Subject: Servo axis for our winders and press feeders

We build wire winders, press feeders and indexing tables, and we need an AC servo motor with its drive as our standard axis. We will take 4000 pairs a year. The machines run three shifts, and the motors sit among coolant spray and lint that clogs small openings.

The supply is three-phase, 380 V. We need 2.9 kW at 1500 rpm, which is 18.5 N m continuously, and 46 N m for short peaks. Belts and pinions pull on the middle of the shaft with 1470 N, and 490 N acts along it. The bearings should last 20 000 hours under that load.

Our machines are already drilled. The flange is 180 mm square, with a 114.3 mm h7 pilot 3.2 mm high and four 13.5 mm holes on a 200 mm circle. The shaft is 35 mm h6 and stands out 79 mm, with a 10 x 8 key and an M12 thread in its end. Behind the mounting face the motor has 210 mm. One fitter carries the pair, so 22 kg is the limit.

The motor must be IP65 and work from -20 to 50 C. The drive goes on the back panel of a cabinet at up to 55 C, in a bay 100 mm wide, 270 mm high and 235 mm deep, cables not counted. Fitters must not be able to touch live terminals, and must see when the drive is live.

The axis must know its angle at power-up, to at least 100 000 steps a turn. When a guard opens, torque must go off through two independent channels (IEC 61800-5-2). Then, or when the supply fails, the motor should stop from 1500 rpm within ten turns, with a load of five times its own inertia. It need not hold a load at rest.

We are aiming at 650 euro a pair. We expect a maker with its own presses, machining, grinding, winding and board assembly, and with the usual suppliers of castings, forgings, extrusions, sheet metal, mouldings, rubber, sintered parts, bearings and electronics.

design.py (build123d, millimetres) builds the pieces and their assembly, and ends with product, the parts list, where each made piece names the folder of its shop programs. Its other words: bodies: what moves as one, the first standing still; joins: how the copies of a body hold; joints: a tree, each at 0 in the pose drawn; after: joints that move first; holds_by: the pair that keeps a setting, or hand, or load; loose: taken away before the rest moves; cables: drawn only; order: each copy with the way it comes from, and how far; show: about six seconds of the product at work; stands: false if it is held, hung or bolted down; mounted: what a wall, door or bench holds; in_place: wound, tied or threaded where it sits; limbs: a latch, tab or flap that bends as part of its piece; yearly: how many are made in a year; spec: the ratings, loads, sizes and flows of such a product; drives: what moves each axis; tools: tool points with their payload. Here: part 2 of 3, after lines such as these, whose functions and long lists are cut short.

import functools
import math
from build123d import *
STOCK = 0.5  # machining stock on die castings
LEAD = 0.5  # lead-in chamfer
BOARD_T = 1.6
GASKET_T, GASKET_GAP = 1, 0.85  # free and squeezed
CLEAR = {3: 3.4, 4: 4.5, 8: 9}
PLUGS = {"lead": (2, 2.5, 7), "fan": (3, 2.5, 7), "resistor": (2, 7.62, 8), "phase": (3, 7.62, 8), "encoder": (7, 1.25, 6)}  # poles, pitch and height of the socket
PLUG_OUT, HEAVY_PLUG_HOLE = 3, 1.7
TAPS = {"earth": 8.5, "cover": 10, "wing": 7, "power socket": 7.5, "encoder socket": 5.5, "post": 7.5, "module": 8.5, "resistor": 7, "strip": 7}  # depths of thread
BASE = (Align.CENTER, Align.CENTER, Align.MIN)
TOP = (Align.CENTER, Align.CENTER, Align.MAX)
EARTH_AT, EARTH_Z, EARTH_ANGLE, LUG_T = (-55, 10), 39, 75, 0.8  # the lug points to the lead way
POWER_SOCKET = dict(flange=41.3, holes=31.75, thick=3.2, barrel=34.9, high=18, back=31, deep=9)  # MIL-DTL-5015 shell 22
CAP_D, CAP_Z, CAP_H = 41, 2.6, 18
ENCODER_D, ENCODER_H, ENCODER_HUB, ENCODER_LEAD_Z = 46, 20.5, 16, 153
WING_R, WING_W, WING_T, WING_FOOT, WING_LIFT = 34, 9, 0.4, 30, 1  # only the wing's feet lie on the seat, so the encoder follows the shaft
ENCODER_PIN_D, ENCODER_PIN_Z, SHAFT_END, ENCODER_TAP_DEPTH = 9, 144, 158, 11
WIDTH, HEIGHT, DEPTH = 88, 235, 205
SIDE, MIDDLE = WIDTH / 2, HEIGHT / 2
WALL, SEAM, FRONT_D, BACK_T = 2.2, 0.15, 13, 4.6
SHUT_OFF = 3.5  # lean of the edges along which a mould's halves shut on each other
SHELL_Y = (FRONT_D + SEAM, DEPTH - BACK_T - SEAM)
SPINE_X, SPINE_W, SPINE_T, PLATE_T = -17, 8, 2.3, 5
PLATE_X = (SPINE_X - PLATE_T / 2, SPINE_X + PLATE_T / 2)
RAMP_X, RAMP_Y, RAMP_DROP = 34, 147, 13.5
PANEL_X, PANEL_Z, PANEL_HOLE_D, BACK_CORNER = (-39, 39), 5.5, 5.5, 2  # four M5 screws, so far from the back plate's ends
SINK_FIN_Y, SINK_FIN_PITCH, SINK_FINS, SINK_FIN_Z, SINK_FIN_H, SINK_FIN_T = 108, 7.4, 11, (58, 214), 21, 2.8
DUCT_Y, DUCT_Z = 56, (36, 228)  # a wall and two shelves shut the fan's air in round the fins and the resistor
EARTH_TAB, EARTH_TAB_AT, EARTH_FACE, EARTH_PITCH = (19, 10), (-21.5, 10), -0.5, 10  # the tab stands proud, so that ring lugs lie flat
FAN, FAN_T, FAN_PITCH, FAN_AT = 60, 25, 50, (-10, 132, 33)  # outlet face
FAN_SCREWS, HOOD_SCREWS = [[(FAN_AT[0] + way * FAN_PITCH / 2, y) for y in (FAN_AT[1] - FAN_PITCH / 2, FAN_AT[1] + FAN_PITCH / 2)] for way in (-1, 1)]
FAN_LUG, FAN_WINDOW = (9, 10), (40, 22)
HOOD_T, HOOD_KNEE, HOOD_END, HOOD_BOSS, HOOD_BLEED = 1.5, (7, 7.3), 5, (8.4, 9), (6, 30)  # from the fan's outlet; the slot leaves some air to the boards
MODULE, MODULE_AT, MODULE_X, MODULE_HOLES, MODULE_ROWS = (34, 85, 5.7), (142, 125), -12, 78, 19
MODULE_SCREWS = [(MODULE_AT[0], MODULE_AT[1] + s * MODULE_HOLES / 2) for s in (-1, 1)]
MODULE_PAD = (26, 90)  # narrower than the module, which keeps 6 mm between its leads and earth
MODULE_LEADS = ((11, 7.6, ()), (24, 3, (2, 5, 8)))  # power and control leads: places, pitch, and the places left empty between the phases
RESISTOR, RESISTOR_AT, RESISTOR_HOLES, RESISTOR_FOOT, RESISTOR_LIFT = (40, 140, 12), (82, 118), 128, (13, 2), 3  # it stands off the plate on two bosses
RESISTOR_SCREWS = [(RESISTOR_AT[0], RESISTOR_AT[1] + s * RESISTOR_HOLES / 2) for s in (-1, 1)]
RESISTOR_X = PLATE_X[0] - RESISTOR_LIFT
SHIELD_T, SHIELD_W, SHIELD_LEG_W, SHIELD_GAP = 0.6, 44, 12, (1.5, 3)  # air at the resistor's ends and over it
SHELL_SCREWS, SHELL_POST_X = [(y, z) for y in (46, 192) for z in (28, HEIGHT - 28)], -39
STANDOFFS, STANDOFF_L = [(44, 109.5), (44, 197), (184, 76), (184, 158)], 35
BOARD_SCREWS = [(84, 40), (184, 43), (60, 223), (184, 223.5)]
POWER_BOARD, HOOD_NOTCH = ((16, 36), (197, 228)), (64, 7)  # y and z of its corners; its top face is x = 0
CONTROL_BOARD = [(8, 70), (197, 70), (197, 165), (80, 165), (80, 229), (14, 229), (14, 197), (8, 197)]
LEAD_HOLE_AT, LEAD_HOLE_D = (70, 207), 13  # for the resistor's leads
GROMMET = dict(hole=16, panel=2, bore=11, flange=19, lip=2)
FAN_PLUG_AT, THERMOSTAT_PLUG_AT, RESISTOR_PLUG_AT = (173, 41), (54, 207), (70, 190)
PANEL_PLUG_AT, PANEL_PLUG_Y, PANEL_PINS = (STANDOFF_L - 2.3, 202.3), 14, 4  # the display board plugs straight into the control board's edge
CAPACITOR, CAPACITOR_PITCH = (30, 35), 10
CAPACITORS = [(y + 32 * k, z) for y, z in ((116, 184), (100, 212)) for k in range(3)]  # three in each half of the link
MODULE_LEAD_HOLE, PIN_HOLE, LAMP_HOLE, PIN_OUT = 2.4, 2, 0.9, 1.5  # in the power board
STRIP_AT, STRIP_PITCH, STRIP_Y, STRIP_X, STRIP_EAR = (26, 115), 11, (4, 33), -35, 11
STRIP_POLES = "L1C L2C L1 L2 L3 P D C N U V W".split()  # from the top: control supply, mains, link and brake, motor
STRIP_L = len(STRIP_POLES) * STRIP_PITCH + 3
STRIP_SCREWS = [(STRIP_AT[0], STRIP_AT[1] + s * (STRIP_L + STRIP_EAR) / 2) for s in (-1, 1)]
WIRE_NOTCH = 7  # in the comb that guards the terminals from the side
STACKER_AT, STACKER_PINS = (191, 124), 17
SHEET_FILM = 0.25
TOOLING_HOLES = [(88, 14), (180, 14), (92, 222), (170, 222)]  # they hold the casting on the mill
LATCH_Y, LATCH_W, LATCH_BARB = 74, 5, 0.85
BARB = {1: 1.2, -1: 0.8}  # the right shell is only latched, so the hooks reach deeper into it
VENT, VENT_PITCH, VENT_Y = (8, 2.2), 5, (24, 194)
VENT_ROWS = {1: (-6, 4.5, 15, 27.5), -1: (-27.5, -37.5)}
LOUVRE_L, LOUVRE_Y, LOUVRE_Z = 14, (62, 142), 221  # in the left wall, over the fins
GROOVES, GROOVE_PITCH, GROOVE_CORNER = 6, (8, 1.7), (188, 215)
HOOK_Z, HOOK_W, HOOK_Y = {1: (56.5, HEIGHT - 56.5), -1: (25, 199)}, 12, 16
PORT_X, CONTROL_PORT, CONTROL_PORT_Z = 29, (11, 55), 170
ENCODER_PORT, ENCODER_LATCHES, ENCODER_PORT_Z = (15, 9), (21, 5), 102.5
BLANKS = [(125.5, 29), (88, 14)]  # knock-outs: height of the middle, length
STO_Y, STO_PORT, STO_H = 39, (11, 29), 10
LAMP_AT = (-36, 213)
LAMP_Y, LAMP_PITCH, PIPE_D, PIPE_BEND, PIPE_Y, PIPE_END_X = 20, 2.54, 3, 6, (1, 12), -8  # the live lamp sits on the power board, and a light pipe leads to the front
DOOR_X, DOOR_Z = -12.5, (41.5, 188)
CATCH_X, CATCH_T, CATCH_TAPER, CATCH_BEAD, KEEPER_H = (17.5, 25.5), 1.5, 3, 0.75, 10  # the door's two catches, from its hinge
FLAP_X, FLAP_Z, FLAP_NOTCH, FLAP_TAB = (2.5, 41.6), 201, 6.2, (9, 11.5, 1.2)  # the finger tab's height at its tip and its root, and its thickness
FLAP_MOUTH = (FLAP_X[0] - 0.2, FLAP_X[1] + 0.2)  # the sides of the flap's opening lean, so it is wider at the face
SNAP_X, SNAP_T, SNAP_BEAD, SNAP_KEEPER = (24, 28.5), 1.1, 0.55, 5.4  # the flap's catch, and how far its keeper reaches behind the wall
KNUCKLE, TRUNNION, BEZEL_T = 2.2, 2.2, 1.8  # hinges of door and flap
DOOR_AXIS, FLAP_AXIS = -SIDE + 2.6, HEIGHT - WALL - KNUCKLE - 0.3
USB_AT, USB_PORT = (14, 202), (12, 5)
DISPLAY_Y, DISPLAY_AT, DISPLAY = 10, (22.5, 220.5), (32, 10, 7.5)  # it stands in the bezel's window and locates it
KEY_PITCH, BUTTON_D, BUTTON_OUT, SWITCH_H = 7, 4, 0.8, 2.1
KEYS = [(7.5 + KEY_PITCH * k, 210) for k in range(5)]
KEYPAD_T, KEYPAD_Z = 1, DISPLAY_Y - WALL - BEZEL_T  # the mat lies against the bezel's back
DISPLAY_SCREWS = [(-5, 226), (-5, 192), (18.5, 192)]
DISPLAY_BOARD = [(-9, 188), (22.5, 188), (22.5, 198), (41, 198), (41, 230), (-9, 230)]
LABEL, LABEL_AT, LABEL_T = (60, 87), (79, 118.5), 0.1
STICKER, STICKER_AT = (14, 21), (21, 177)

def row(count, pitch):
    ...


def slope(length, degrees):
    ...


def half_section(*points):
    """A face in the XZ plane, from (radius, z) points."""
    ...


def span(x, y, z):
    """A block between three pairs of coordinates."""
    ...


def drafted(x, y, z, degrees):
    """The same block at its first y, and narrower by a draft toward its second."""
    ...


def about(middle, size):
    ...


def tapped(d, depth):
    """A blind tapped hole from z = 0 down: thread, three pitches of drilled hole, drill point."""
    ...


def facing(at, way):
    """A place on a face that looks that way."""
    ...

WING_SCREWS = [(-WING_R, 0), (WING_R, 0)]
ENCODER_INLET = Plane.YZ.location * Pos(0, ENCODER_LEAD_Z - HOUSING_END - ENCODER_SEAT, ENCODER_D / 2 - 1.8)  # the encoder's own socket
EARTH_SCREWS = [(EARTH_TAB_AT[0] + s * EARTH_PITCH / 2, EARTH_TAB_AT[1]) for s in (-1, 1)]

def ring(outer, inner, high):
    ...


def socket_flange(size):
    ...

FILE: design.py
def make_socket(size, pins, pin_d):
    """A square-flange receptacle with a keyed barrel, pins and solder cups."""
    floor = size["thick"] + 2
    with BuildPart() as socket:
        extrude(socket_flange(size), amount=size["thick"])
        Cylinder(size["barrel"] / 2, size["thick"] + size["high"], align=BASE)
        Cylinder(size["back"] / 2, size["deep"], align=TOP)
        with Locations((0, 0, floor)):
            Cylinder(size["barrel"] / 2 - 2.5, size["high"], align=BASE, mode=Mode.SUBTRACT)
        add(span((-1, 1), (size["barrel"] / 2 - 3.8, size["barrel"] / 2 - 1), (floor, size["high"])))
        with Locations(*[(x, y, -size["deep"] - 4) for x, y in pins]):
            Cylinder(pin_d / 2, size["deep"] + size["high"] + 3, align=BASE)
    return socket.part


def make_socket_gasket(size):
    with BuildPart() as gasket:
        extrude(socket_flange(size), amount=GASKET_T)
        Cylinder(size["back"] / 2 + 0.3, GASKET_T, align=BASE, mode=Mode.SUBTRACT)
    return gasket.part


def make_dust_cap():
    """It stands on the receptacle's flange: tether ring, strap, cap and pull tab."""
    barrel, rim, top = POWER_SOCKET["barrel"] / 2 - 0.4, CAP_D / 2, CAP_Z + CAP_H  # it is stretched over the barrel
    with BuildPart() as cap:
        revolve(half_section((barrel, CAP_Z), (rim - 0.5, CAP_Z), (rim - 0.2, top - 5), (rim + 0.2, top - 5), (rim + 0.2, top - 2), (rim + 0.8, top - 2), (rim + 0.8, top), (barrel, top), (barrel - 0.5, top - 0.6), (0, top - 0.6),
                             (0, POWER_SOCKET["high"]), (barrel, POWER_SOCKET["high"])), Axis.Z)
        revolve(half_section((barrel, 0), (barrel + 2.3, 0), (barrel + 2.3, 1.4), (barrel, 1.4)), Axis.Z)
        with BuildSketch(Plane.XZ):
            with Locations((-rim - 0.5, top / 2)):
                Ellipse(11.5, top / 2)
                Ellipse(10.1, top / 2 - 1.4, mode=Mode.SUBTRACT)
                Rectangle(20, top, align=(Align.MIN, Align.CENTER), mode=Mode.SUBTRACT)
            with Locations((-rim + 0.5, 0.7), (-rim + 0.5, top - 0.7)):
                Rectangle(2.2, 1.4)
        extrude(amount=4.5, both=True)
        with BuildSketch(Plane.XY.offset(top)):
            with Locations((rim + 1.5, 0)):
                SlotOverall(9, 7)
        extrude(amount=-1.6)
    return cap.part


def make_encoder_body():
    boss, tip, crank = ENCODER_D / 2 - 8, WING_R + WING_W / 2, WING_FOOT - 2 * WING_LIFT
    under = [(-tip, 0), (-WING_FOOT, 0), (-crank, WING_LIFT), (crank, WING_LIFT), (WING_FOOT, 0), (tip, 0)]
    with BuildPart() as body:
        with BuildSketch(Plane.XZ):  # spring wing
            Polygon(*under, *[(x, z + WING_T) for x, z in under[::-1]], align=None)
        extrude(amount=WING_W, both=True)
        with BuildSketch():
            SlotOverall(2 * tip, WING_W)
            with Locations(*WING_SCREWS):
                Circle(CLEAR[3] / 2, mode=Mode.SUBTRACT)
        extrude(amount=ENCODER_H, mode=Mode.INTERSECT)
        with Locations((0, 0, ENCODER_H)):
            Cylinder(boss, ENCODER_H - WING_LIFT, align=TOP)
            Cylinder(ENCODER_D / 2, ENCODER_H - WING_LIFT - 3, align=TOP)
        Cylinder(ENCODER_HUB / 2 + 0.05, ENCODER_H, align=BASE, mode=Mode.SUBTRACT)
        with Locations(ENCODER_INLET):
            add(make_wire_socket("encoder"))
    return body.part


def make_encoder_hub():  # z = 0 seats on the shaft's end
    deep = ENCODER_PIN_Z + 1 - SHAFT_END
    with BuildPart() as hub:
        revolve(half_section((CLEAR[4] / 2, 0), (CLEAR[4] / 2, 3), (ENCODER_HUB / 2, 3), (ENCODER_HUB / 2, deep), (ENCODER_PIN_D / 2 + LEAD, deep), (ENCODER_PIN_D / 2, deep + LEAD), (ENCODER_PIN_D / 2, 0)), Axis.Z)
    return hub.part


def make_earth_lug():
    with BuildPart() as lug:
        with BuildSketch():
            Circle(4.25)
            Rectangle(8, 3.4, align=(Align.MIN, Align.CENTER))
            Circle(2.15, mode=Mode.SUBTRACT)
        extrude(amount=LUG_T)
        with BuildSketch(Plane.YZ.offset(7)):
            with Locations((0, 2)):
                Circle(2)
                Circle(1.3, mode=Mode.SUBTRACT)
        extrude(amount=5)
    return lug.part


def make_cap_screw(d, length):  # ISO 4762
    head = {4: 7, 8: 13}[d]
    with BuildPart() as screw:
        Cylinder(head / 2, d, align=BASE)
        chamfer(screw.edges().group_by(Axis.Z)[-1], d / 10)
        with BuildSketch(Plane.XY.offset(d)):
            RegularPolygon(0.375 * d, 6, major_radius=False)
        extrude(amount=-0.55 * d, mode=Mode.SUBTRACT)
        Cylinder(d / 2, length, align=TOP)
    return screw.part


def make_pan_screw(d, length):  # ISO 7045, and its tapping kin
    head, high = {2.2: (4.2, 1.8), 3: (5.6, 2.4), 4: (8, 3.1), 4.2: (8, 3.4)}[d]
    with BuildPart() as screw:
        Cylinder(head / 2, high, align=BASE)
        fillet(screw.edges().group_by(Axis.Z)[-1], high / 2)
        with BuildSketch(Plane.XY.offset(high)):
            Rectangle(head / 2, d / 5)
            Rectangle(d / 5, head / 2)
        extrude(amount=-high / 2, mode=Mode.SUBTRACT)
        Cylinder(d / 2, length, align=TOP)
    return screw.part


def make_button_screw(d, length):  # ISO 7380
    with BuildPart() as screw:
        Cylinder(0.95 * d, 0.55 * d, align=BASE)
        fillet(screw.edges().group_by(Axis.Z)[-1], 0.45 * d)
        with BuildSketch(Plane.XY.offset(0.55 * d)):
            RegularPolygon(d * 5 / 16, 6, major_radius=False)
        extrude(amount=-d / 3, mode=Mode.SUBTRACT)
        Cylinder(d / 2, length, align=TOP)
    return screw.part


def make_spring_washer(size):  # pressed flat
    outer, _, thick = size
    with BuildPart() as washer:
        add(ring(*size))
        with Locations(Location((outer / 2, 0, thick / 2), (30, 0, 0))):
            Box(outer / 2, 0.5, 4 * thick, mode=Mode.SUBTRACT)
    return washer.part


# ---------------------------------------------------------------- drive: heat sink
def across(x, way=1):
    """Places on a face at x, from (y, z) points."""
    return lambda points: [facing((x, y, z), (way, 0, 0)) for y, z in points]


def both_ends(z):
    return z, HEIGHT - z


LATCH_X = SPINE_X - SPINE_W / 2  # the right shell's barbs catch behind the spine here


def panel_slots():
    """The drive is set down on its two lower screws."""
    with BuildPart() as slots:
        with BuildSketch(Plane.XZ.offset(-DEPTH)):
            with Locations(*[(x, 0) for x in PANEL_X]):
                SlotCenterToCenter(2 * PANEL_Z, PANEL_HOLE_D + 0.3, rotation=90)
        extrude(amount=BACK_T, taper=2)
    return slots.part


@functools.cache
def heat_sink_casting():
    parting, left, right = Plane.YZ.offset(SPINE_X), *PLATE_X
    front, back = SHELL_Y[0] + 0.3, DEPTH - 1
    ledge = WALL + 0.2
    with BuildPart() as casting:
        with BuildSketch(parting):  # plate, with room for terminal strip, door catches, light pipe and fan, and the window for the hood's air
            with Locations((front, 1)):
                Rectangle(back - front, HEIGHT - 2, align=(Align.MIN, Align.MIN))
            with Locations((front, STRIP_AT[1])):
                RectangleRounded(2 * (STRIP_Y[1] + 2 - front), STRIP_L + 2, 2, mode=Mode.SUBTRACT)
                RectangleRounded(KEEPER_H + 1, DOOR_Z[1] - DOOR_Z[0] + 6, 2, mode=Mode.SUBTRACT)
            with Locations((front, LAMP_AT[1])):
                SlotCenterToCenter(2 * (LAMP_Y - front), 2 * PIPE_D, mode=Mode.SUBTRACT)
            with Locations((FAN_AT[1], FAN_AT[2] - FAN_T / 2 + 0.25)):
                Rectangle(FAN + 14, FAN_T + 2.5, mode=Mode.SUBTRACT)
            with Locations(FAN_AT[1:]):
                RectangleRounded(FAN_WINDOW[0], 2 * FAN_WINDOW[1], 3, mode=Mode.SUBTRACT)
            with Locations(LEAD_HOLE_AT):
                Circle(GROMMET["hole"] / 2, mode=Mode.SUBTRACT)
            with Locations(*TOOLING_HOLES):
                Circle(2.75, mode=Mode.SUBTRACT)
        extrude(amount=PLATE_T / 2, both=True, taper=2)
        with Locations(*[place for way in (-1, 1) for place in across(SPINE_X + way * GROMMET["panel"] / 2, way)([LEAD_HOLE_AT])]):  # the plate is thinned for the grommet
            Cone(GROMMET["flange"] / 2 + 1, GROMMET["flange"] / 2 + 1.5, PLATE_T / 2, align=BASE, mode=Mode.SUBTRACT)
        with BuildSketch(parting):  # ledges under the shells
            with Locations(*[((front + back) / 2, z) for z in both_ends(ledge + 1.2)]):
                Rectangle(back - front - 0.4, 2.4)
        extrude(amount=SPINE_W / 2 + 2.5, both=True, taper=2)
        with BuildSketch(parting):  # spine
            with Locations(*[((front + back) / 2, z) for z in both_ends(2)]):
                Rectangle(back - front, 4)
        extrude(amount=SPINE_W / 2, both=True, taper=2)
        with BuildSketch(parting):
            with Locations(*[(LATCH_Y, z) for z in both_ends(SPINE_T + 2.5)]):
                Rectangle(LATCH_W + 1.5, 5)
        extrude(amount=SPINE_W, both=True, taper=-2, mode=Mode.SUBTRACT)
        for edge in (-SIDE, SIDE):  # back plate
            thinner = slope(abs(edge - SPINE_X), 1)
            with BuildSketch(parting):
                with Locations((DEPTH, MIDDLE)):
                    Rectangle(BACK_T, HEIGHT, align=(Align.MAX, Align.CENTER))
            with BuildSketch(Plane.YZ.offset(edge)):
                with Locations((DEPTH, MIDDLE)):
                    Rectangle(BACK_T - thinner, HEIGHT - 1.2 * thinner, align=(Align.MAX, Align.CENTER))
            loft(ruled=True)
        fillet([edge for edge in casting.edges().filter_by(Axis.Y) if abs(edge.center().X) > SIDE - 0.1], BACK_CORNER)
        add(panel_slots(), mode=Mode.SUBTRACT)
        for edge in about(EARTH_TAB_AT[0], EARTH_TAB[0]):  # earth tab
            with BuildSketch(parting):
                with Locations((EARTH_FACE - 0.7, EARTH_TAB_AT[1])):
                    Rectangle(front + 3, EARTH_TAB[1], align=(Align.MIN, Align.CENTER))
            extrude(amount=edge - SPINE_X, taper=1.5)
        last = SINK_FIN_Y + (SINK_FINS - 1) * SINK_FIN_PITCH
        with BuildSketch(Plane.YZ.offset(left)):  # fins; the last is the duct's rear wall
            with Locations(*[(SINK_FIN_Y + k * SINK_FIN_PITCH, sum(SINK_FIN_Z) / 2) for k in range(SINK_FINS - 1)]):
                Rectangle(SINK_FIN_T, SINK_FIN_Z[1] - SINK_FIN_Z[0])
            for wall, (_, lug), top in zip((DUCT_Y, last), FAN_SCREWS, (DUCT_Z[1], SINK_FIN_Z[1])):
                with Locations((wall, DUCT_Z[0] - SINK_FIN_T / 2)):
                    Rectangle(SINK_FIN_T, top - DUCT_Z[0] + SINK_FIN_T / 2, align=(Align.CENTER, Align.MIN))
                with Locations(((wall + lug) / 2, DUCT_Z[0])):
                    Rectangle(abs(wall - lug), SINK_FIN_T)
        extrude(amount=-SINK_FIN_H, taper=1.5)
        with BuildSketch(parting):  # fan lugs
            with Locations(*[(y, FAN_AT[2] - 0.9) for _, y in FAN_SCREWS]):
                Rectangle(FAN_LUG[0], FAN_LUG[1] + 0.9, align=(Align.CENTER, Align.MIN))
        extrude(amount=left - SINK_FIN_H - SPINE_X, taper=1.5)
        with BuildSketch(Plane.YZ.offset(right)):  # module pad
            with Locations(MODULE_AT):
                RectangleRounded(*MODULE_PAD, 3)
        extrude(amount=MODULE_X + STOCK - right, taper=5)
        with Locations(*across(left, -1)(MODULE_SCREWS)):  # screw bosses and posts
            Cone(3.5, 3.2, 6, align=BASE)
        with Locations(*across(left, -1)(STRIP_SCREWS)):
            Cone(3.7, 3.4, 6, align=BASE)
        with Locations(*across(left, -1)(RESISTOR_SCREWS), *across(right)(RESISTOR_SCREWS)):
            Cone(4.3, 4.1, RESISTOR_LIFT, align=BASE)
        with Locations(*across(left, -1)(SHELL_SCREWS)):
            Cone(3.9, 3.2, left - SHELL_POST_X, align=BASE)
        with Locations(*across(right)(STANDOFFS + BOARD_SCREWS)):
            Cone(3.7, 3.2, -BOARD_T - right, align=BASE)
    return casting.part


def make_heat_sink():
    with BuildPart() as sink:
        add(heat_sink_casting())
        add(span((MODULE_X, MODULE_X + 1), about(MODULE_AT[0], MODULE_PAD[0]), about(MODULE_AT[1], MODULE_PAD[1])), mode=Mode.SUBTRACT)
        add(span((-SIDE, 0), (EARTH_FACE - 1, EARTH_FACE), (0, MIDDLE)), mode=Mode.SUBTRACT)
        for _, y in FAN_SCREWS:
            add(span((-SIDE, SPINE_X + STOCK), about(y, FAN_LUG[0] + 1), (FAN_AT[2] - 1, FAN_AT[2])), mode=Mode.SUBTRACT)
        with Locations(*across(-BOARD_T)(STANDOFFS + BOARD_SCREWS)):
            add(tapped(3, TAPS["post"]), mode=Mode.SUBTRACT)
        with Locations(*across(MODULE_X)(MODULE_SCREWS)):
            add(tapped(4, TAPS["module"]), mode=Mode.SUBTRACT)
        with Locations(*across(PLATE_X[1])(STRIP_SCREWS)):
            add(tapped(3, TAPS["strip"]), mode=Mode.SUBTRACT)
        with Locations(*across(RESISTOR_X, -1)(RESISTOR_SCREWS)):
            add(tapped(4, TAPS["resistor"]), mode=Mode.SUBTRACT)
        with Locations(*across(SHELL_POST_X, -1)(SHELL_SCREWS)):
            add(tapped(3, TAPS["post"]), mode=Mode.SUBTRACT)
        with Locations(*[facing((x, EARTH_FACE, z), (0, -1, 0)) for x, z in EARTH_SCREWS]):
            add(tapped(4, TAPS["earth"]), mode=Mode.SUBTRACT)
        with Locations(*[(x, y, FAN_AT[2]) for x, y in FAN_SCREWS]):
            Cylinder(2, FAN_LUG[1], align=BASE, mode=Mode.SUBTRACT)
        with Locations(*[facing((x, DEPTH, HEIGHT - PANEL_Z), (0, 1, 0)) for x in PANEL_X]):
            Cylinder(PANEL_HOLE_D / 2, BACK_T, align=TOP, mode=Mode.SUBTRACT)
    return sink.part


def make_insulating_sheet():
    (y0, z0), (y1, z1) = (STRIP_Y[1] + 3, POWER_BOARD[0][1] - 2), (POWER_BOARD[1][0] + 2, POWER_BOARD[1][1] + 1.5)
    with BuildPart() as sheet:
        with BuildSketch():
            with Locations((y0, z0)):
                RectangleRounded(y1 - y0, z1 - z0, 2, align=(Align.MIN, Align.MIN))
            with Locations(MODULE_AT):
                RectangleRounded(MODULE_PAD[0] + 1, MODULE_PAD[1] + 1, 3, mode=Mode.SUBTRACT)
            with Locations(FAN_AT[1:]):
                RectangleRounded(FAN + 1, 2 * (FAN_WINDOW[1] + 2 * HOOD_T), 1, mode=Mode.SUBTRACT)
            with Locations(*STANDOFFS, *BOARD_SCREWS):
                Circle(3.9, mode=Mode.SUBTRACT)
            with Locations(*RESISTOR_SCREWS):
                Circle(4.6, mode=Mode.SUBTRACT)
            with Locations(LEAD_HOLE_AT):
                Circle(GROMMET["flange"] / 2 + 1, mode=Mode.SUBTRACT)
        extrude(amount=SHEET_FILM)
    return sheet.part


HOOD_OPEN = PLATE_X[1] + 0.1 - FAN_AT[0]  # the hood's open side stands at the plate; its origin is the middle of the fan's outlet
HOOD_BOSSES = [(x - FAN_AT[0], y - FAN_AT[1]) for x, y in HOOD_SCREWS]


def hood_form(start, wall, lean):
    """What lies under the hood's roof, which falls steeply from the window and then runs on flat under the power board's edge."""
    (knee_x, knee_z), end = HOOD_KNEE, FAN / 2 - HOOD_T + wall
    with BuildPart() as form:
        with BuildSketch():
            with Locations((end, 0)):
                Rectangle(2 * FAN, 2 * end, align=(Align.MAX, Align.CENTER))
        extrude(amount=2 * FAN_WINDOW[1], taper=SHUT_OFF)
        with BuildSketch(Plane.XZ):
            top = FAN_WINDOW[1] + 1.6 * wall
            Polygon((-FAN, 0), (FAN / 2, 0), (FAN / 2, HOOD_END + wall), (knee_x + wall / 2, knee_z + 0.95 * wall), (HOOD_OPEN - 4, top + 4.8), (-FAN, top + 4.8), align=None)
        extrude(amount=FAN, both=True, mode=Mode.INTERSECT)
        fillet([edge for edge in form.edges() if edge.center().Z > 1 and edge.center().X > -FAN + 1], HOOD_T / 2 + wall)
        split(bisect_by=Plane((start, 0, 0), z_dir=(1, 0, -slope(1, lean))), keep=Keep.TOP)
    return form.part


def hood_room():
    with BuildPart() as room:
        add(hood_form(-FAN / 2, 0, SHUT_OFF))
        with BuildSketch():  # the bosses run into the corners
            for x, y in HOOD_BOSSES:
                with Locations((x, y)):
                    Circle(HOOD_BOSS[0] / 2)
                    Rectangle(HOOD_BOSS[0] / 2, HOOD_BOSS[0] / 2, align=(Align.MIN, Align.MIN if y > 0 else Align.MAX))
        extrude(amount=HOOD_BOSS[1], taper=-1.2, mode=Mode.SUBTRACT)
        with Locations(*HOOD_BOSSES):
            Cone(1.7, 1.6, HOOD_BOSS[1], align=BASE)
    return room.part


def make_fan_hood():
    """It turns the air of the fan's board side through the plate to the fins."""
    with BuildPart() as hood:
        add(hood_form(HOOD_OPEN, HOOD_T, 1))
        with Locations(*[(x, y, HOOD_END) for x, y in HOOD_BOSSES]):
            Cone(HOOD_BOSS[0] / 2, HOOD_BOSS[0] / 2 - 0.1, HOOD_BOSS[1] - HOOD_END, align=BASE)
        add(hood_room(), mode=Mode.SUBTRACT)
        with Locations((FAN / 3, 0)):
            Box(*HOOD_BLEED, FAN, mode=Mode.SUBTRACT)
    return hood.part


SHIELD_HALF = RESISTOR[1] / 2 - RESISTOR_FOOT[0]
SHIELD_LEG, SHIELD_H = SHIELD_HALF + SHIELD_GAP[0] + SHIELD_T / 2, RESISTOR[2] - RESISTOR_FOOT[1] + SHIELD_GAP[1]  # to the middle of the sheet


def shield_outline(long, holes):
    """The shield seen from above, or its blank."""
    with BuildSketch() as outline:
        RectangleRounded(SHIELD_W, 2 * SHIELD_HALF, 3)
        RectangleRounded(SHIELD_LEG_W, long, 2)
        with GridLocations(1, holes, 1, 2):
            Circle(CLEAR[4] / 2, mode=Mode.SUBTRACT)
    return outline.sketch


def make_heat_shield():
    """It stands on the resistor's feet, and keeps its heat from the shell."""
    low, high, end = SHIELD_T / 2, SHIELD_H + SHIELD_T / 2, RESISTOR[1] / 2
    with BuildPart() as shield:
        with BuildSketch(Plane.YZ):
            with BuildLine():
                FilletPolyline((-end, low), (-SHIELD_LEG, low), (-SHIELD_LEG, high), (SHIELD_LEG, high), (SHIELD_LEG, low), (end, low), radius=1.5 * SHIELD_T)
            trace(line_width=SHIELD_T)
        extrude(amount=SHIELD_W, both=True)
        extrude(shield_outline(RESISTOR[1], RESISTOR_HOLES), amount=2 * SHIELD_H, mode=Mode.INTERSECT)
    return shield.part


# ---------------------------------------------------------------- drive: case
def shell_edge(way):
    return SPINE_X + way * (SPINE_W / 2 + SEAM)


def ramps(inset):
    """The two rear corners that are cut back for the panel screws; inset gives their inside."""
    rise = RAMP_DROP / (SHELL_Y[1] - RAMP_Y)
    with BuildSketch() as corners:
        for end, down in ((HEIGHT, -1), (0, 1)):
            points = [(RAMP_Y - 20, end + down * (inset - 20 * rise)), (DEPTH + 10, end + down * (inset + (DEPTH + 10 - RAMP_Y) * rise)), (DEPTH + 10, end - down * 6), (RAMP_Y - 20, end - down * 6)]
            Polygon(*points[::-down], align=None)
    return corners.sketch


def shell_room(way):
    """The inside of a side shell."""
    edge = shell_edge(way)
    with BuildPart() as room:
        for side in (SIDE, RAMP_X):  # out to the side wall, and behind the ramps to their step
            with BuildPart() as bay:
                with BuildSketch(Plane.YZ.offset(edge)):
                    with Locations((DEPTH / 2, MIDDLE)):
                        Rectangle(DEPTH + 16, HEIGHT - 2 * WALL)
                extrude(amount=way * (side - WALL) - edge, taper=0.5)
                if side == SIDE:
                    extrude(Plane.YZ.offset(way * (RAMP_X - 2 * WALL)) * ramps(WALL - 0.2), amount=way * (SIDE - RAMP_X + 2 * WALL), dir=(1, 0, 0), taper=-SHUT_OFF, mode=Mode.SUBTRACT)
                fillet(bay.edges().group_by(Axis.X)[-1 if way > 0 else 0].filter_by(Axis.Z, reverse=True), WALL / 2)
        if way < 0:  # cups for the screw heads
            with Locations(*across(SHELL_POST_X, -1)(SHELL_SCREWS)):
                Cone(5.4, 5.8, SIDE + SHELL_POST_X, align=BASE, mode=Mode.SUBTRACT)
    return room.part


def vent_places(way, top):
    """The underside has its slots round the fan."""
    places = []
    for x in VENT_ROWS[way]:
        first = VENT_Y[0] + (0 if top else 8 * VENT_PITCH)
        last = RAMP_Y - 6 if abs(x) + VENT[0] / 2 > RAMP_X - WALL else VENT_Y[1]
        for y in range(first, last + 1, VENT_PITCH):
            at_latch = y == LATCH_Y and x > LATCH_X - 10
            at_plug = abs(y - STO_Y) < STO_PORT[1] / 2 + 4 and abs(x - PORT_X) < STO_PORT[0]
            if not (at_latch or at_plug):
                places.append((x, y))
    return places


def vents(way):
    with BuildPart() as slot:
        Box(*VENT, 2 * WALL + 1.6)
    return [Pos(x, y, HEIGHT * top) * slot.part.solid() for top in (1, 0) for x, y in vent_places(way, top)]


def shell(way):
    """What the two side shells share: side, top and bottom wall, corner ramps, windows for the front cover's hooks."""
    with BuildPart() as part:
        add(span((shell_edge(way), way * SIDE), SHELL_Y, (0, HEIGHT)))
        add(shell_room(way), mode=Mode.SUBTRACT)
        extrude(Plane.YZ.offset(way * RAMP_X) * ramps(0), amount=way * (SIDE - RAMP_X + 1), dir=(1, 0, 0), taper=-SHUT_OFF, mode=Mode.SUBTRACT)
        with Locations(*[(way * SIDE, HOOK_Y + 1.4, z) for z in HOOK_Z[way]]):
            Box(2 * WALL + 0.2, 3, HOOK_W + 0.6, mode=Mode.SUBTRACT)
    return part.part


def make_right_shell():
    rise, edge, under = RAMP_DROP / (SHELL_Y[1] - RAMP_Y), shell_edge(1), SPINE_T + 0.2
    tip = LATCH_X - 4.5
    with BuildPart() as latch:  # the upper one: a rib under the wall, which reaches on under the spine
        with BuildSketch(Plane.XZ.offset(-LATCH_Y)):
            Polygon((tip, HEIGHT - under - 1.6), (SIDE - 1, HEIGHT - under - 2.4), (SIDE - 1, HEIGHT - 1.5), (edge, HEIGHT - 1.5), (edge, HEIGHT - under), (LATCH_X - 0.1, HEIGHT - under),
                    (LATCH_X - 0.1, HEIGHT - SPINE_T + LATCH_BARB), (LATCH_X - 1.2, HEIGHT - SPINE_T + LATCH_BARB), (tip, HEIGHT - under - 0.4), align=None)
        extrude(amount=LATCH_W, both=True)
        with BuildSketch(Plane.YZ.offset(tip)):
            with Locations((LATCH_Y, HEIGHT)):
                Rectangle(LATCH_W, 20)
        extrude(amount=SIDE - tip, taper=-0.6, mode=Mode.INTERSECT)
    with BuildPart() as right:
        add(shell(1))
        add(latch.part)
        mirror(latch.part, Plane.XY.offset(MIDDLE))
        with Locations((PORT_X, STO_Y, HEIGHT)):
            Box(*STO_PORT, 2 * WALL + 2, mode=Mode.SUBTRACT)
        with BuildSketch(Plane.YZ.offset(SIDE)):  # nested grooves that follow the ramps
            for k in range(GROOVES):
                y, z = GROOVE_CORNER[0] - k * GROOVE_PITCH[0], GROOVE_CORNER[1] - k * GROOVE_PITCH[1]
                start = max(y - (HEIGHT - 3 - z) / rise, 95)
                for wider, mode in ((0.5, Mode.ADD), (-0.5, Mode.SUBTRACT)):
                    nose, corner = (start + min(wider, 0), z + wider + (y - start) * rise), (y + wider, z + wider)
                    Polygon((nose[0], HEIGHT - nose[1]), (corner[0], HEIGHT - corner[1]), corner, nose, align=None, mode=mode)
        extrude(amount=-0.4, mode=Mode.SUBTRACT)
        add(vents(1), mode=Mode.SUBTRACT, clean=False)
    return right.part


def make_left_shell():
    with BuildPart() as left:
        add(shell(-1))
        with Locations(*[(LATCH_X - 2.5, LATCH_Y, z) for z in (0, HEIGHT)]):  # to free the latches
            Box(5, LATCH_W + 1, 2 * WALL + 1, mode=Mode.SUBTRACT)
        with Locations(*across(-SIDE)(SHELL_SCREWS)):
            Cone(3.7, 3.4, SIDE + SHELL_POST_X - 2, align=BASE, mode=Mode.SUBTRACT)
            Cylinder(CLEAR[3] / 2, SIDE + SHELL_POST_X, align=BASE, mode=Mode.SUBTRACT)
        for z in (DOOR_Z[0] - 1.6, DOOR_Z[1] + 1.6):  # fingers that shut the door's trunnions in
            add(span(about(DOOR_AXIS, TRUNNION), (KNUCKLE + TRUNNION / 2 + 0.2, FRONT_D + 4), about(z, 2)))
        with BuildSketch(Plane.YZ.offset(-SIDE)):  # comb that closes the door's side; the wires lie in its notches
            with Locations((SHELL_Y[0], sum(DOOR_Z) / 2)):
                Rectangle(SHELL_Y[0] - 2 * KNUCKLE - 0.5, DOOR_Z[1] - DOOR_Z[0] - 1, align=(Align.MAX, Align.CENTER))
            with Locations(*[(0, STRIP_AT[1] + z) for pole, z in strip_poles().items() if pole != "D"]):
                SlotOverall(2 * FRONT_D, WIRE_NOTCH, mode=Mode.SUBTRACT)
        extrude(amount=WALL)
        with Locations(*[(-SIDE, y, LOUVRE_Z) for y in range(LOUVRE_Y[0], LOUVRE_Y[1] + 1, VENT_PITCH)]):
            Box(2 * WALL, VENT[1], LOUVRE_L, mode=Mode.SUBTRACT)
        add(vents(-1), mode=Mode.SUBTRACT, clean=False)
    return left.part


def front_room():
    """The inside of the front cover, with its hinge cheeks, bosses, the light pipe's tube and the keepers of the door's catches."""
    with BuildPart() as room:
        with BuildSketch(Plane.XZ.offset(-FRONT_D)):
            with Locations((0, MIDDLE)):
                Rectangle(WIDTH - 2 * WALL + 0.2, HEIGHT - 2 * WALL + 0.2)
        extrude(amount=FRONT_D - WALL, taper=1)
        fillet(room.edges().filter_by_position(Axis.Y, 0, FRONT_D - 1), WALL / 2)
        with Locations(*[facing((x, WALL, z), (0, 1, 0)) for x, z in DISPLAY_SCREWS]):
            Cone(2.6, 2.4, DISPLAY_Y - WALL, align=BASE, mode=Mode.SUBTRACT)
        add(span((FLAP_X[0] - 3, FLAP_MOUTH[0]), (WALL, 3.4), (FLAP_AXIS - 2.5, HEIGHT)), mode=Mode.SUBTRACT)
        for z in (DOOR_Z[0] - 2, DOOR_Z[1] + 2):
            add(span((-SIDE, DOOR_AXIS + 3), (WALL, 4.5), about(z, 4)), mode=Mode.SUBTRACT)
        for z, way in zip(DOOR_Z, (-1, 1)):
            add(drafted((DOOR_AXIS + CATCH_X[0] - 1, DOOR_X), (WALL, WALL + KEEPER_H), (z, z + 1.6 * way), 0.6), mode=Mode.SUBTRACT)
        with Locations(facing((LAMP_AT[0], WALL, LAMP_AT[1]), (0, 1, 0))):
            Cone(3, 2.8, PIPE_Y[1] - WALL, align=BASE, mode=Mode.SUBTRACT)
    return room.part


def trunnion_slots():
    """Door and flap slide into these from behind."""
    bore = TRUNNION + 0.3
    deep = (KNUCKLE - bore / 2, FRONT_D + 1)
    return [drafted(about(DOOR_AXIS, bore), deep, (DOOR_Z[0] - 2.8, DOOR_Z[1] + 2.8), -0.6), drafted((FLAP_X[0] - 2, FLAP_X[1] + 1.1), deep, about(FLAP_AXIS, bore), -0.6)]

KEEPER_X = (SNAP_X[0] - 0.7, SNAP_X[1] + 0.7)


def door_opening():
    """The wires leave at its side."""
    return drafted((-SIDE - 1, DOOR_X), (0, FRONT_D + 1), DOOR_Z, 0.6)


def flap_opening():
    """Raised past upright, the flap leans on the edge of its notch in the top."""
    return drafted(FLAP_MOUTH, (0, FLAP_NOTCH), (0, 2 * HEIGHT), SHUT_OFF) & drafted((-SIDE, SIDE), (0, FLAP_NOTCH), (FLAP_Z, HEIGHT + 1), 0.6)


def flap_keeper():
    """A shelf behind the flap's opening; it rises toward its end as the catch swings."""
    end = WALL + SNAP_KEEPER
    with BuildPart() as keeper:
        with BuildSketch(Plane.YZ):
            Polygon((WALL, FLAP_Z - SNAP_BEAD), (WALL, FLAP_Z - 2), (end, FLAP_Z - 1.5), (end, FLAP_Z + 0.05), align=None)
        extrude(amount=SIDE)
        add(drafted(KEEPER_X, (WALL, end), (0, HEIGHT), SHUT_OFF), mode=Mode.INTERSECT)
    return keeper.part


def make_front_cover():
    face = Plane.XZ.offset(1)
    with BuildPart() as cover:
        with BuildSketch(Plane.XZ.offset(-FRONT_D)):
            with Locations((0, MIDDLE)):
                Rectangle(WIDTH, HEIGHT)
        extrude(amount=FRONT_D, taper=1)
        fillet(cover.edges().group_by(Axis.Y)[0], 1.2)
        add(front_room(), mode=Mode.SUBTRACT)
        with BuildSketch(face):  # ports and earth tab
            for size, at in ((CONTROL_PORT, (PORT_X, CONTROL_PORT_Z)), (ENCODER_PORT, (PORT_X, ENCODER_PORT_Z)), (ENCODER_LATCHES, (PORT_X, ENCODER_PORT_Z)),
                             ((EARTH_TAB[0] + 0.6, EARTH_TAB[1] + 0.6), EARTH_TAB_AT)):
                with Locations(at):
                    Rectangle(*size)
            with Locations(USB_AT):
                SlotOverall(*USB_PORT)
        extrude(amount=-WALL - 1, mode=Mode.SUBTRACT)
        with Locations(facing((LAMP_AT[0], 0, LAMP_AT[1]), (0, 1, 0))):
            Cone(1.7, 1.57, PIPE_Y[1], align=BASE, mode=Mode.SUBTRACT)
        with BuildSketch(face):  # knock-outs on small bridges
            for z, long in BLANKS:
                with Locations((PORT_X, z)):
                    Rectangle(CONTROL_PORT[0], long + 1)
                    Rectangle(CONTROL_PORT[0] - 2, long - 1, mode=Mode.SUBTRACT)
                    with GridLocations(1, long / 2, 1, 2):
                        Rectangle(CONTROL_PORT[0], 1.6, mode=Mode.SUBTRACT)
        extrude(amount=-WALL - 1, mode=Mode.SUBTRACT)
        add(span(about(FLAP_X[0], 0.7), (-1, 0.5), (-1, FLAP_Z)), mode=Mode.SUBTRACT)  # seam between the power and the control side
        add(span((FLAP_X[0] - 3, FLAP_X[0]), (-1, 0.5), about(STRIP_AT[1], 3)), mode=Mode.SUBTRACT)
        add([door_opening(), flap_opening()], mode=Mode.SUBTRACT)
        add(span(KEEPER_X, (0, WALL), (FLAP_Z - SNAP_BEAD, FLAP_Z + 1)), mode=Mode.SUBTRACT)  # way for the flap's catch
        add(flap_keeper())
        add(drafted((FLAP_X[1] - 1, SIDE + 1), (0, 5), (FLAP_Z, FLAP_Z + FLAP_TAB[1] + 0.6), 0.6), mode=Mode.SUBTRACT)  # notch for the flap's tab and a fingernail behind it
        add(trunnion_slots(), mode=Mode.SUBTRACT)
        with Locations(*[facing((x, DISPLAY_Y, z), (0, 1, 0)) for x, z in DISPLAY_SCREWS]):
            Cone(0.82, 0.9, DISPLAY_Y - WALL, align=TOP, mode=Mode.SUBTRACT)
        for way, heights in HOOK_Z.items():  # hooks
            inside = SIDE - WALL - 0.1
            outline = [(inside + 0.4, WALL), (inside + 0.4, FRONT_D), (inside, FRONT_D), (inside, HOOK_Y), (inside + 0.1 + BARB[way], HOOK_Y), (inside + 0.1 + BARB[way], HOOK_Y + 0.6), (inside - 0.3, HOOK_Y + 2.8), (inside - 1.3, HOOK_Y + 2.8), (inside - 1.6, WALL)]
            for z in heights:
                with BuildPart():
                    with BuildSketch(Plane.XY.offset(z)):
                        Polygon(*[(way * x, y) for x, y in outline[::way]], align=None)
                    extrude(amount=HOOK_W, both=True)
                    add(drafted((0, way * WIDTH), (WALL, 2 * HOOK_Y), about(z, HOOK_W), 1), mode=Mode.INTERSECT)
    return cover.part


def leaf(wide, long, ends):
    """A hinged panel about the z axis: it runs toward +x, its face looks toward -y."""
    with BuildPart() as part:
        Cylinder(KNUCKLE, long)
        add(span((0, wide), (-KNUCKLE, 0), about(0, long)))
        for way, out in zip((-1, 1), ends):
            with Locations((0, 0, way * (long + out) / 2)):
                Cylinder(TRUNNION / 2, out)
    return part.part


DOOR_W, DOOR_L = DOOR_X - DOOR_AXIS - 0.3, DOOR_Z[1] - DOOR_Z[0] - 0.5


def make_terminal_door():
    end, foot = DOOR_L / 2, KEEPER_H - 0.15
    crest, tip = end + 0.1 + CATCH_BEAD, foot + CATCH_BEAD + 1.8
    with BuildPart() as catch:  # the upper one: its bead drops behind the keeper, and lets go over a 45 degree ramp
        with BuildSketch(Plane.YZ):
            Polygon((0, end - CATCH_T), (tip, end - 1), (tip, end - 0.1), (foot + CATCH_BEAD + 0.4, crest), (foot + CATCH_BEAD, crest), (foot, end + 0.1), (0, end), align=None)
        extrude(amount=DOOR_W)
        add(drafted(CATCH_X, (0, tip), (0, DOOR_L), CATCH_TAPER), mode=Mode.INTERSECT)
    with BuildPart() as door:
        add(leaf(DOOR_W, DOOR_L, (2.5, 2.5)))
        add(span((DOOR_W - 4.2, DOOR_W - 3), (0, STRIP_Y[0] - KNUCKLE), about(0, DOOR_L - 8)))  # rib that stops on the terminal strip
        add(catch.part)
        mirror(catch.part, Plane.XY)
        add(span(about(DOOR_W, 2.4), (-KNUCKLE, 0), about(0, 12)), mode=Mode.SUBTRACT)  # notch for a fingernail
    return door.part


def key_pocket():
    """Room for the keys in the flap's back."""
    return span(about(FLAP_AXIS - KEYS[0][1], BUTTON_D + 2), (-BUTTON_OUT - 0.2, 0), about(KEYS[2][0] - sum(FLAP_X) / 2, (len(KEYS) - 1) * KEY_PITCH + BUTTON_D + 1))


FLAP_W, FLAP_L = FLAP_AXIS - FLAP_Z - 0.3, FLAP_X[1] - FLAP_X[0] - 0.5
SNAP_SIDES, SNAP_CREST = [x - sum(FLAP_X) / 2 for x in SNAP_X], SNAP_KEEPER - 0.15 + SNAP_BEAD


def flap_catch():
    """An arm at the flap's lower edge: its bead drops behind the keeper, and lets go over a 45 degree ramp."""
    crest, tip = FLAP_W + 0.1 + SNAP_BEAD, SNAP_CREST + 1.4
    with BuildPart() as catch:
        with BuildSketch():
            Polygon((FLAP_W - SNAP_T, 0), (FLAP_W, 0), (FLAP_W + 0.1, SNAP_CREST - SNAP_BEAD), (crest, SNAP_CREST), (crest, SNAP_CREST + 0.3), (FLAP_W, tip), (FLAP_W - 0.8, tip), align=None)
        extrude(amount=FLAP_L, both=True)
        add(drafted((0, 2 * FLAP_W), (0, tip), SNAP_SIDES, SHUT_OFF), mode=Mode.INTERSECT)
    return catch.part


def make_display_flap():
    wide, long, tip = FLAP_W, FLAP_L, SIDE - 0.2 - sum(FLAP_X) / 2
    with BuildPart() as flap:
        add(leaf(wide, long, (1.9, 1.2)))
        add(flap_catch())
        with BuildSketch(Plane.XZ.offset(KNUCKLE)):  # finger tab
            Polygon((wide - FLAP_TAB[1], long / 2), (wide, long / 2), (wide, tip), (wide - FLAP_TAB[0], tip), align=None)
        extrude(amount=FLAP_TAB[2], dir=(0, 1, 0))
        with BuildSketch(Plane.XZ):
            with Locations((FLAP_AXIS - USB_AT[1], USB_AT[0] - sum(FLAP_X) / 2)):
                SlotOverall(*USB_PORT, rotation=90)
        extrude(amount=KNUCKLE, both=True, mode=Mode.SUBTRACT)
        add(key_pocket(), mode=Mode.SUBTRACT)
    return flap.part


def make_light_pipe():
    """It lies in the XY plane, from the front to the lamp, with a collar that stops on the cover's tube."""
    with BuildPart() as pipe:
        with BuildLine() as path:
            FilletPolyline((0, PIPE_Y[0]), (0, LAMP_Y), (PIPE_END_X - LAMP_AT[0], LAMP_Y), radius=PIPE_BEND)
        with BuildSketch(Plane.XZ.offset(-PIPE_Y[0])):
            Circle(PIPE_D / 2)
        sweep(path=path.line)
        with Locations(facing((0, PIPE_Y[1], 0), (0, 1, 0))):
            Cylinder(PIPE_D / 2 + 1, 1.5, align=BASE)
    return pipe.part


def make_display_bezel():
    (x0, x1), (z0, z1) = (FLAP_X[0] - 3, FLAP_X[1] - 0.2), (FLAP_Z - 2.8, FLAP_AXIS - KNUCKLE - 0.4)
    with BuildPart() as bezel:
        with BuildSketch(Plane.XZ.offset(-WALL)):
            with Locations((x0, z0)):
                Rectangle(x1 - x0, z1 - z0, align=(Align.MIN, Align.MIN))
            with Locations(DISPLAY_AT):
                Rectangle(DISPLAY[0] + 0.4, DISPLAY[1] + 0.4, mode=Mode.SUBTRACT)
            with Locations(*KEYS):
                Circle(BUTTON_D / 2 + 0.2, mode=Mode.SUBTRACT)
            with Locations((USB_AT[0], USB_AT[1] - 2)):
                RectangleRounded(USB_PORT[0], USB_PORT[1] + 4, 2, mode=Mode.SUBTRACT)
            with Locations((sum(KEEPER_X) / 2, z0)):  # notch for the flap's catch and its keeper
                RectangleRounded(KEEPER_X[1] - KEEPER_X[0] + 0.6, 2 * (FLAP_Z + 3 - z0), 1, mode=Mode.SUBTRACT)
        extrude(amount=-BEZEL_T)
        chamfer(bezel.edges().group_by(Axis.Y)[0].sort_by(Axis.X)[-1], 0.9)  # it clears the cover's inside corner
        with BuildSketch(Plane.XZ.offset(-WALL - BEZEL_T)):  # legs, just clear of the display board: the keypad holds the bezel forward
            with Locations(*[(x, z) for x in (x0 + 0.8, x1 - 0.8) for z in (z0 + 2.5, z1 - 2.5)]):
                Rectangle(1.6, 5)
        extrude(amount=0.15 - KEYPAD_Z, taper=1)
        behind = (KNUCKLE + TRUNNION / 2 + 0.2, KNUCKLE + TRUNNION / 2 + 1.8)
        add(span((x0, FLAP_X[0] - 0.1), behind, (z1 - 1, FLAP_AXIS + 1)))  # fingers that shut the flap's trunnions in
        add(span((x1 - 1.6, x1), (2 * KNUCKLE + 0.2, 2 * KNUCKLE + 1.8), (z1 - 1, FLAP_AXIS - 0.2)))
    return bezel.part


def make_keypad():  # z = 0 stands on the display board
    under = KEYPAD_Z - KEYPAD_T
    with BuildPart() as keypad:
        with BuildSketch(Plane.XY.offset(under)):
            RectangleRounded(len(KEYS) * KEY_PITCH, 8.6, 1.5)
        extrude(amount=KEYPAD_T, taper=2)
        with Locations((0, 0, KEYPAD_Z)):
            with GridLocations(KEY_PITCH, 1, len(KEYS), 1):
                Cone(BUTTON_D / 2, BUTTON_D / 2 - 0.1, BEZEL_T + BUTTON_OUT, align=BASE)
        fillet(keypad.edges().group_by(Axis.Z)[-1], 0.5)
        with Locations((0, 0, under)):
            with GridLocations(KEY_PITCH, 1, len(KEYS), 1):  # plungers, just clear of the switches
                Cone(1.2, 1.4, under - SWITCH_H - 0.15, align=TOP)
            with GridLocations(3 * KEY_PITCH, 6.2, 2, 2):  # legs
                Cone(0.8, 1, under, align=TOP)
    return keypad.part


def make_rating_label():
    with BuildPart() as label:
        with BuildSketch():
            RectangleRounded(*LABEL, 1.5)
        extrude(amount=LABEL_T)
    return label.part


def make_seal_sticker():
    with BuildPart() as sticker:
        with BuildSketch():
            Ellipse(STICKER[0] / 2, STICKER[1] / 2)
        extrude(amount=LABEL_T)
    return sticker.part


# ---------------------------------------------------------------- drive: boards and bought parts
def board(outline, holes):
    with BuildPart() as part:
        with BuildSketch() as flat:
            Polygon(*outline, align=None)
            fillet(flat.vertices(), 1)
            for d, places in holes.items():
                with Locations(*places):
                    Circle(d / 2, mode=Mode.SUBTRACT)
        extrude(amount=BOARD_T, dir=(0, 0, 1))
    return part.part


def module_leads(side):
    """Places along the module, from the top down."""
    count, pitch, empty = MODULE_LEADS[side]
    return [-z for k, z in enumerate(row(count, pitch)) if k not in empty]


def make_power_board():
    (y0, z0), (y1, z1), (left, right), notch = *POWER_BOARD, about(FAN_AT[1], HOOD_NOTCH[0]), POWER_BOARD[0][1] + HOOD_NOTCH[1]
    leads = [(MODULE_AT[0] - MODULE_ROWS, MODULE_AT[1] + z) for z in module_leads(0)]
    pins = [(STRIP_AT[0], STRIP_AT[1] + z) for z in strip_poles().values()] + [(y, z) for y, middle in CAPACITORS for z in about(middle, CAPACITOR_PITCH)]
    return board([(y0, z0), (left, z0), (left, notch), (right, notch), (right, z0), (y1, z0), (y1, z1), (y0, z1)], {
        3.2: STANDOFFS + BOARD_SCREWS + STRIP_SCREWS, 9: MODULE_SCREWS, LEAD_HOLE_D: [LEAD_HOLE_AT], MODULE_LEAD_HOLE: leads, PIN_HOLE: pins,
        HEAVY_PLUG_HOLE: [(y, RESISTOR_PLUG_AT[1]) for y in about(RESISTOR_PLUG_AT[0], PLUGS["resistor"][1])], LAMP_HOLE: [(LAMP_Y, z) for z in about(LAMP_AT[1], LAMP_PITCH)]})


def make_control_board():  # its parts face the power board, so its x runs toward the front
    return board([(-y, z) for y, z in CONTROL_BOARD[::-1]], {3.2: [(-y, z) for y, z in STANDOFFS]})


def make_display_board():
    return board(DISPLAY_BOARD, {2.5: DISPLAY_SCREWS})


def make_power_module():
    wide, long, high = MODULE
    with BuildPart() as module:
        Box(wide, long, high, align=BASE)
        with GridLocations(1, MODULE_HOLES, 1, 2):
            Cylinder(CLEAR[4] / 2, high, align=BASE, mode=Mode.SUBTRACT)
        for side, way in enumerate((-1, 1)):
            lead = MODULE_LEADS[side][1] / 4
            with BuildSketch(Plane.XY.offset(high / 2)):
                with Locations(*[(way * (wide / 2 + MODULE_ROWS) / 2, z) for z in module_leads(side)]):
                    Rectangle(MODULE_ROWS - wide / 2, lead)
            extrude(amount=0.5)
            with BuildSketch(Plane.XY.offset(high / 2)):
                with Locations(*[(way * MODULE_ROWS, z) for z in module_leads(side)]):
                    Rectangle(0.5, lead)
            extrude(amount=(PIN_OUT if way < 0 else -BOARD_T) - MODULE_X - high / 2)
    return module.part


def make_grommet():
    with BuildPart() as grommet:
        with Locations((0, 0, GROMMET["lip"] / 2), (0, 0, -GROMMET["panel"] - GROMMET["lip"] / 2)):
            Cylinder(GROMMET["flange"] / 2, GROMMET["lip"])
        fillet(grommet.edges().filter_by(GeomType.CIRCLE), 0.4 * GROMMET["lip"])
        Cylinder(GROMMET["hole"] / 2, GROMMET["panel"], align=TOP)
        Cylinder(GROMMET["bore"] / 2, GROMMET["flange"], mode=Mode.SUBTRACT)
    return grommet.part


def make_link_capacitor():
    with BuildPart() as capacitor:
        Cylinder(CAPACITOR[0] / 2, CAPACITOR[1], align=BASE)
        fillet(capacitor.edges().group_by(Axis.Z)[-1], 1.5)
        with GridLocations(1, CAPACITOR_PITCH, 1, 2):
            Cylinder(PIN_HOLE / 2 - 0.1, BOARD_T + PIN_OUT, align=TOP)
    return capacitor.part


def make_braking_resistor():
    wide, long, high = RESISTOR
    with BuildPart() as resistor:
        Box(wide, long, RESISTOR_FOOT[1], align=BASE)
        with BuildSketch(Plane.XZ):
            Trapezoid(wide, high, 80, align=(Align.CENTER, Align.MIN))
        extrude(amount=long / 2 - RESISTOR_FOOT[0], both=True)
        with GridLocations(1, RESISTOR_HOLES, 1, 2):
            Cylinder(CLEAR[4] / 2, RESISTOR_FOOT[1], align=BASE, mode=Mode.SUBTRACT)
    return resistor.part


STRIP_SCREW_X, STRIP_FLOOR, LINK_T = STRIP_X + 8, STRIP_Y[0] + 8, 0.8


def make_terminal_strip():
    """A right-angle barrier strip on the power board's underside; its screws face the door, and its two ears are clamped between board and heat sink."""
    with BuildPart() as strip:
        add(span((STRIP_X, STRIP_X + 22), (STRIP_Y[0], STRIP_Y[1] - 8), about(0, STRIP_L)))
        add(span((STRIP_X + 10, -BOARD_T), (POWER_BOARD[0][0] + 2, STRIP_Y[1]), about(0, STRIP_L)))
        add(span((PLATE_X[1], -BOARD_T), about(STRIP_AT[0], STRIP_EAR - 1), about(0, STRIP_L + 2 * STRIP_EAR - 1)))
        with Locations(*across(PLATE_X[1])([(y, z - STRIP_AT[1]) for y, z in STRIP_SCREWS])):
            Cylinder(CLEAR[3] / 2, -PLATE_X[1], align=BASE, mode=Mode.SUBTRACT)
        with BuildSketch(Plane.XZ.offset(-STRIP_FLOOR)):
            with Locations((STRIP_X, 0)):
                with GridLocations(1, STRIP_PITCH, 1, len(STRIP_POLES)):
                    Rectangle(30, STRIP_PITCH - 2)
        extrude(amount=STRIP_FLOOR, mode=Mode.SUBTRACT)
        with Locations(*[facing((STRIP_SCREW_X, STRIP_FLOOR, z), (0, -1, 0)) for z in strip_poles().values()]):
            Cylinder(2, 10, align=TOP, mode=Mode.SUBTRACT)
        with Locations(*across(-BOARD_T)([(STRIP_AT[0], z) for z in strip_poles().values()])):
            Cylinder(PIN_HOLE / 2 - 0.1, BOARD_T + PIN_OUT, align=BASE)
    return strip.part


def strip_poles():
    return dict(zip(STRIP_POLES, row(len(STRIP_POLES), -STRIP_PITCH)))


def make_brake_link():
    """Joins poles D and C, which puts the built-in resistor into the brake circuit."""
    back = STRIP_X - STRIP_SCREW_X - 0.5
    with BuildPart() as link:
        with BuildSketch():
            with GridLocations(1, STRIP_PITCH, 1, 2):
                Circle(4)
                Rectangle(-back, 8, align=(Align.MAX, Align.CENTER))
                Circle(2.15, mode=Mode.SUBTRACT)
            with Locations((back, 0)):
                Rectangle(4, STRIP_PITCH + 8, align=(Align.MAX, Align.CENTER))
        extrude(amount=LINK_T)
    return link.part


def make_link_sleeve():
    """The jumper's insulation covers all of it that lies outside the strip's barriers."""
    barriers = STRIP_X - STRIP_SCREW_X
    with BuildPart() as sleeve:
        add(span((barriers - 5.5, barriers - 0.1), about(0, STRIP_PITCH + 10), about(LINK_T / 2, LINK_T + 2)))
        add(make_brake_link(), mode=Mode.SUBTRACT)
    return sleeve.part


def make_stacking_header():
    with BuildPart() as header:
        with Locations((0, 0, 0), (0, 0, STANDOFF_L - 11)):
            Box(5, 2.54 * STACKER_PINS, 2.5, align=BASE)
        with GridLocations(2.54, 2.54, 2, STACKER_PINS):
            Box(0.64, 0.64, STANDOFF_L - 2.5, align=BASE)
    return header.part


def make_stacking_socket():
    with BuildPart() as socket:
        Box(5, 2.54 * STACKER_PINS + 0.4, 8.5, align=BASE)
        with Locations((0, 0, 2)):
            with GridLocations(2.54, 2.54, 2, STACKER_PINS):
                Box(0.7, 0.7, 6.5, align=BASE, mode=Mode.SUBTRACT)
    return socket.part


def make_display_header():
    with BuildPart() as header:
        Box(4, 2 * PANEL_PINS, 2, align=BASE)
        with GridLocations(2, 2, 2, PANEL_PINS):
            Box(0.5, 0.5, 6.5, align=BASE)
    return header.part


def make_display_socket():
    """Right angle: it looks along +z, and its +x side lies on the control board."""
    with BuildPart() as socket:
        Box(2 * (STANDOFF_L - PANEL_PLUG_AT[0]), 2 * PANEL_PINS + 0.5, 6.4, align=TOP)
        with GridLocations(2, 2, 2, PANEL_PINS):
            Box(0.56, 0.56, 5, align=TOP, mode=Mode.SUBTRACT)
            Cone(0.4, 0.85, 0.6, align=TOP, mode=Mode.SUBTRACT)
    return socket.part


def plug_size(kind):
    poles, pitch, high = PLUGS[kind]
    return (poles - 1) * pitch + 3.2, 6 if pitch > 3 else 3.6, high


def make_wire_socket(kind):
    """An upright shrouded header with a key slot."""
    long, wide, high = plug_size(kind)
    with BuildPart() as socket:
        Box(long + 1.6, wide + 1.6, high, align=BASE)
        with Locations((0, 0, 2)):
            Box(long, wide, high, align=BASE, mode=Mode.SUBTRACT)
            Box(2, wide, high, align=(Align.CENTER, Align.MIN, Align.MIN), mode=Mode.SUBTRACT)
    return socket.part


def make_wire_plug(kind):
    long, wide, high = plug_size(kind)
    with BuildPart() as plug:
        with Locations((0, 0, 2)):
            Box(long, wide, high + PLUG_OUT - 2, align=BASE)
            Box(1.8, wide / 2 + 0.7, high + PLUG_OUT - 2, align=(Align.CENTER, Align.MIN, Align.MIN))
    return plug.part


def make_standoff():
    with BuildPart() as standoff:
        with BuildSketch():
            RegularPolygon(2.75, 6, major_radius=False)
        extrude(amount=STANDOFF_L)
        Cylinder(1.5, 8, align=TOP)
        with Locations((0, 0, STANDOFF_L)):
            Cylinder(1.5, 8, align=TOP, mode=Mode.SUBTRACT)
    return standoff.part


def make_control_socket():
    """50-pin half-pitch ribbon socket, right angle; it looks along +z, and its +x side lies on the board."""
    with BuildPart() as socket:
        add(span((-4.7, STANDOFF_L - PORT_X), about(0, 52.5), (-21, -6)))
        with BuildSketch(Plane.XY.offset(-6)) as shell_face:
            Trapezoid(39, 7.6, 75, rotation=90)
            fillet(shell_face.vertices(), 1.5)
        extrude(amount=6.5)
        with Locations((0, 0, 0.5)):
            Box(5, 34.5, 5.5, align=TOP, mode=Mode.SUBTRACT)
            Box(2, 32.5, 5.5, align=TOP)
        with BuildSketch(Plane.XY.offset(-6)):  # jack posts
            with GridLocations(1, 47, 1, 2):
                RegularPolygon(2.7, 6)
                Circle(1.25, mode=Mode.SUBTRACT)
        extrude(amount=6)
    return socket.part


def make_encoder_port():
    """Six-pin IEEE 1394 socket, upright on the board; it looks along +z."""
    with BuildPart() as socket:
        add(span((-6.5, STANDOFF_L - PORT_X), about(0, 7), (-19, -8)))
        with BuildSketch(Plane.XY.offset(-8)) as mouth:
            Rectangle(11.8, 6.2)
            chamfer(mouth.vertices().group_by(Axis.X)[-1], 1.6)
        extrude(amount=8.5)
        with Locations((-0.2, 0, 0.5)):
            Box(9.6, 4.6, 7, align=TOP, mode=Mode.SUBTRACT)
        with Locations((-0.2, 0, -0.5)):
            Box(7, 1.6, 7, align=TOP)
    return socket.part


def make_sto_socket():
    with BuildPart() as socket:
        add(span((-4, STANDOFF_L - PORT_X), about(0, 21), (-16, -4)))
        add(span(about(0, 6.1), about(0, 18.1), (-12, 0)), mode=Mode.SUBTRACT)
    return socket.part


def make_sto_plug():
    """The jumper plug with its two release levers."""
    with BuildPart() as plug:
        add(span(about(0, 6), about(0, 18), (-12, STO_H - 3.5)))
        with BuildSketch(Plane.YZ):
            for way in (-1, 1):
                Polygon(*[(way * y, z) for y, z in [(8, -2), (11.5, -2), (11, 4), (13.5, STO_H), (4, STO_H), (4, 4), (8, 4)][::way]], align=None)
        extrude(amount=2.4, both=True)
        with Locations(*[(3, y, 3) for y in (-5, 0, 5)]):
            Box(1.6, 2, 8, mode=Mode.SUBTRACT)
    return plug.part


def make_usb_socket():
    with BuildPart() as socket:
        with BuildSketch():
            SlotOverall(8.94, 3.26)
        extrude(amount=DISPLAY_Y)  # its mouth is flush with the front, so that any plug goes home
        with BuildSketch(Plane.XY.offset(3)):
            SlotOverall(8.34, 2.56)
            Rectangle(6.7, 0.7, mode=Mode.SUBTRACT)
        extrude(amount=DISPLAY_Y, mode=Mode.SUBTRACT)
    return socket.part


def make_display():
    with BuildPart() as display:
        Box(*DISPLAY, align=BASE)
    return display.part


def make_charge_lamp():
    with BuildPart() as lamp:
        Cylinder(1.9, 1, align=BASE)
        Cylinder(1.5, 3.7, align=BASE)
        with Locations((0, 0, 3.7)):
            Sphere(1.49)
        with GridLocations(LAMP_PITCH, 1, 2, 1):
            Box(0.5, 0.5, 4, align=TOP)
    return lamp.part


def make_fan_frame():  # air leaves at z = 0
    with BuildPart() as frame:
        with BuildSketch(Plane.XY, Plane.XY.offset(FAN_T - 4)):
            RectangleRounded(FAN, FAN, 4.2)
            with GridLocations(FAN_PITCH, FAN_PITCH, 2, 2):
                Circle(2.15, mode=Mode.SUBTRACT)
        extrude(amount=4)
        with GridLocations(FAN_PITCH, FAN_PITCH, 2, 2):  # corner ribs for through screws
            add(ring(8, 4.3, FAN_T))
        Cylinder(FAN / 2 - 0.2, FAN_T, align=BASE)
        Cylinder(FAN / 2 - 1.5, FAN_T, align=BASE, mode=Mode.SUBTRACT)
        with BuildSketch():
            Circle(15.5)
            with PolarLocations(22, 3):
                Rectangle(15, 3.8)
        extrude(amount=3)
        Cylinder(1.5, FAN_T - 5, align=BASE)
    return frame.part
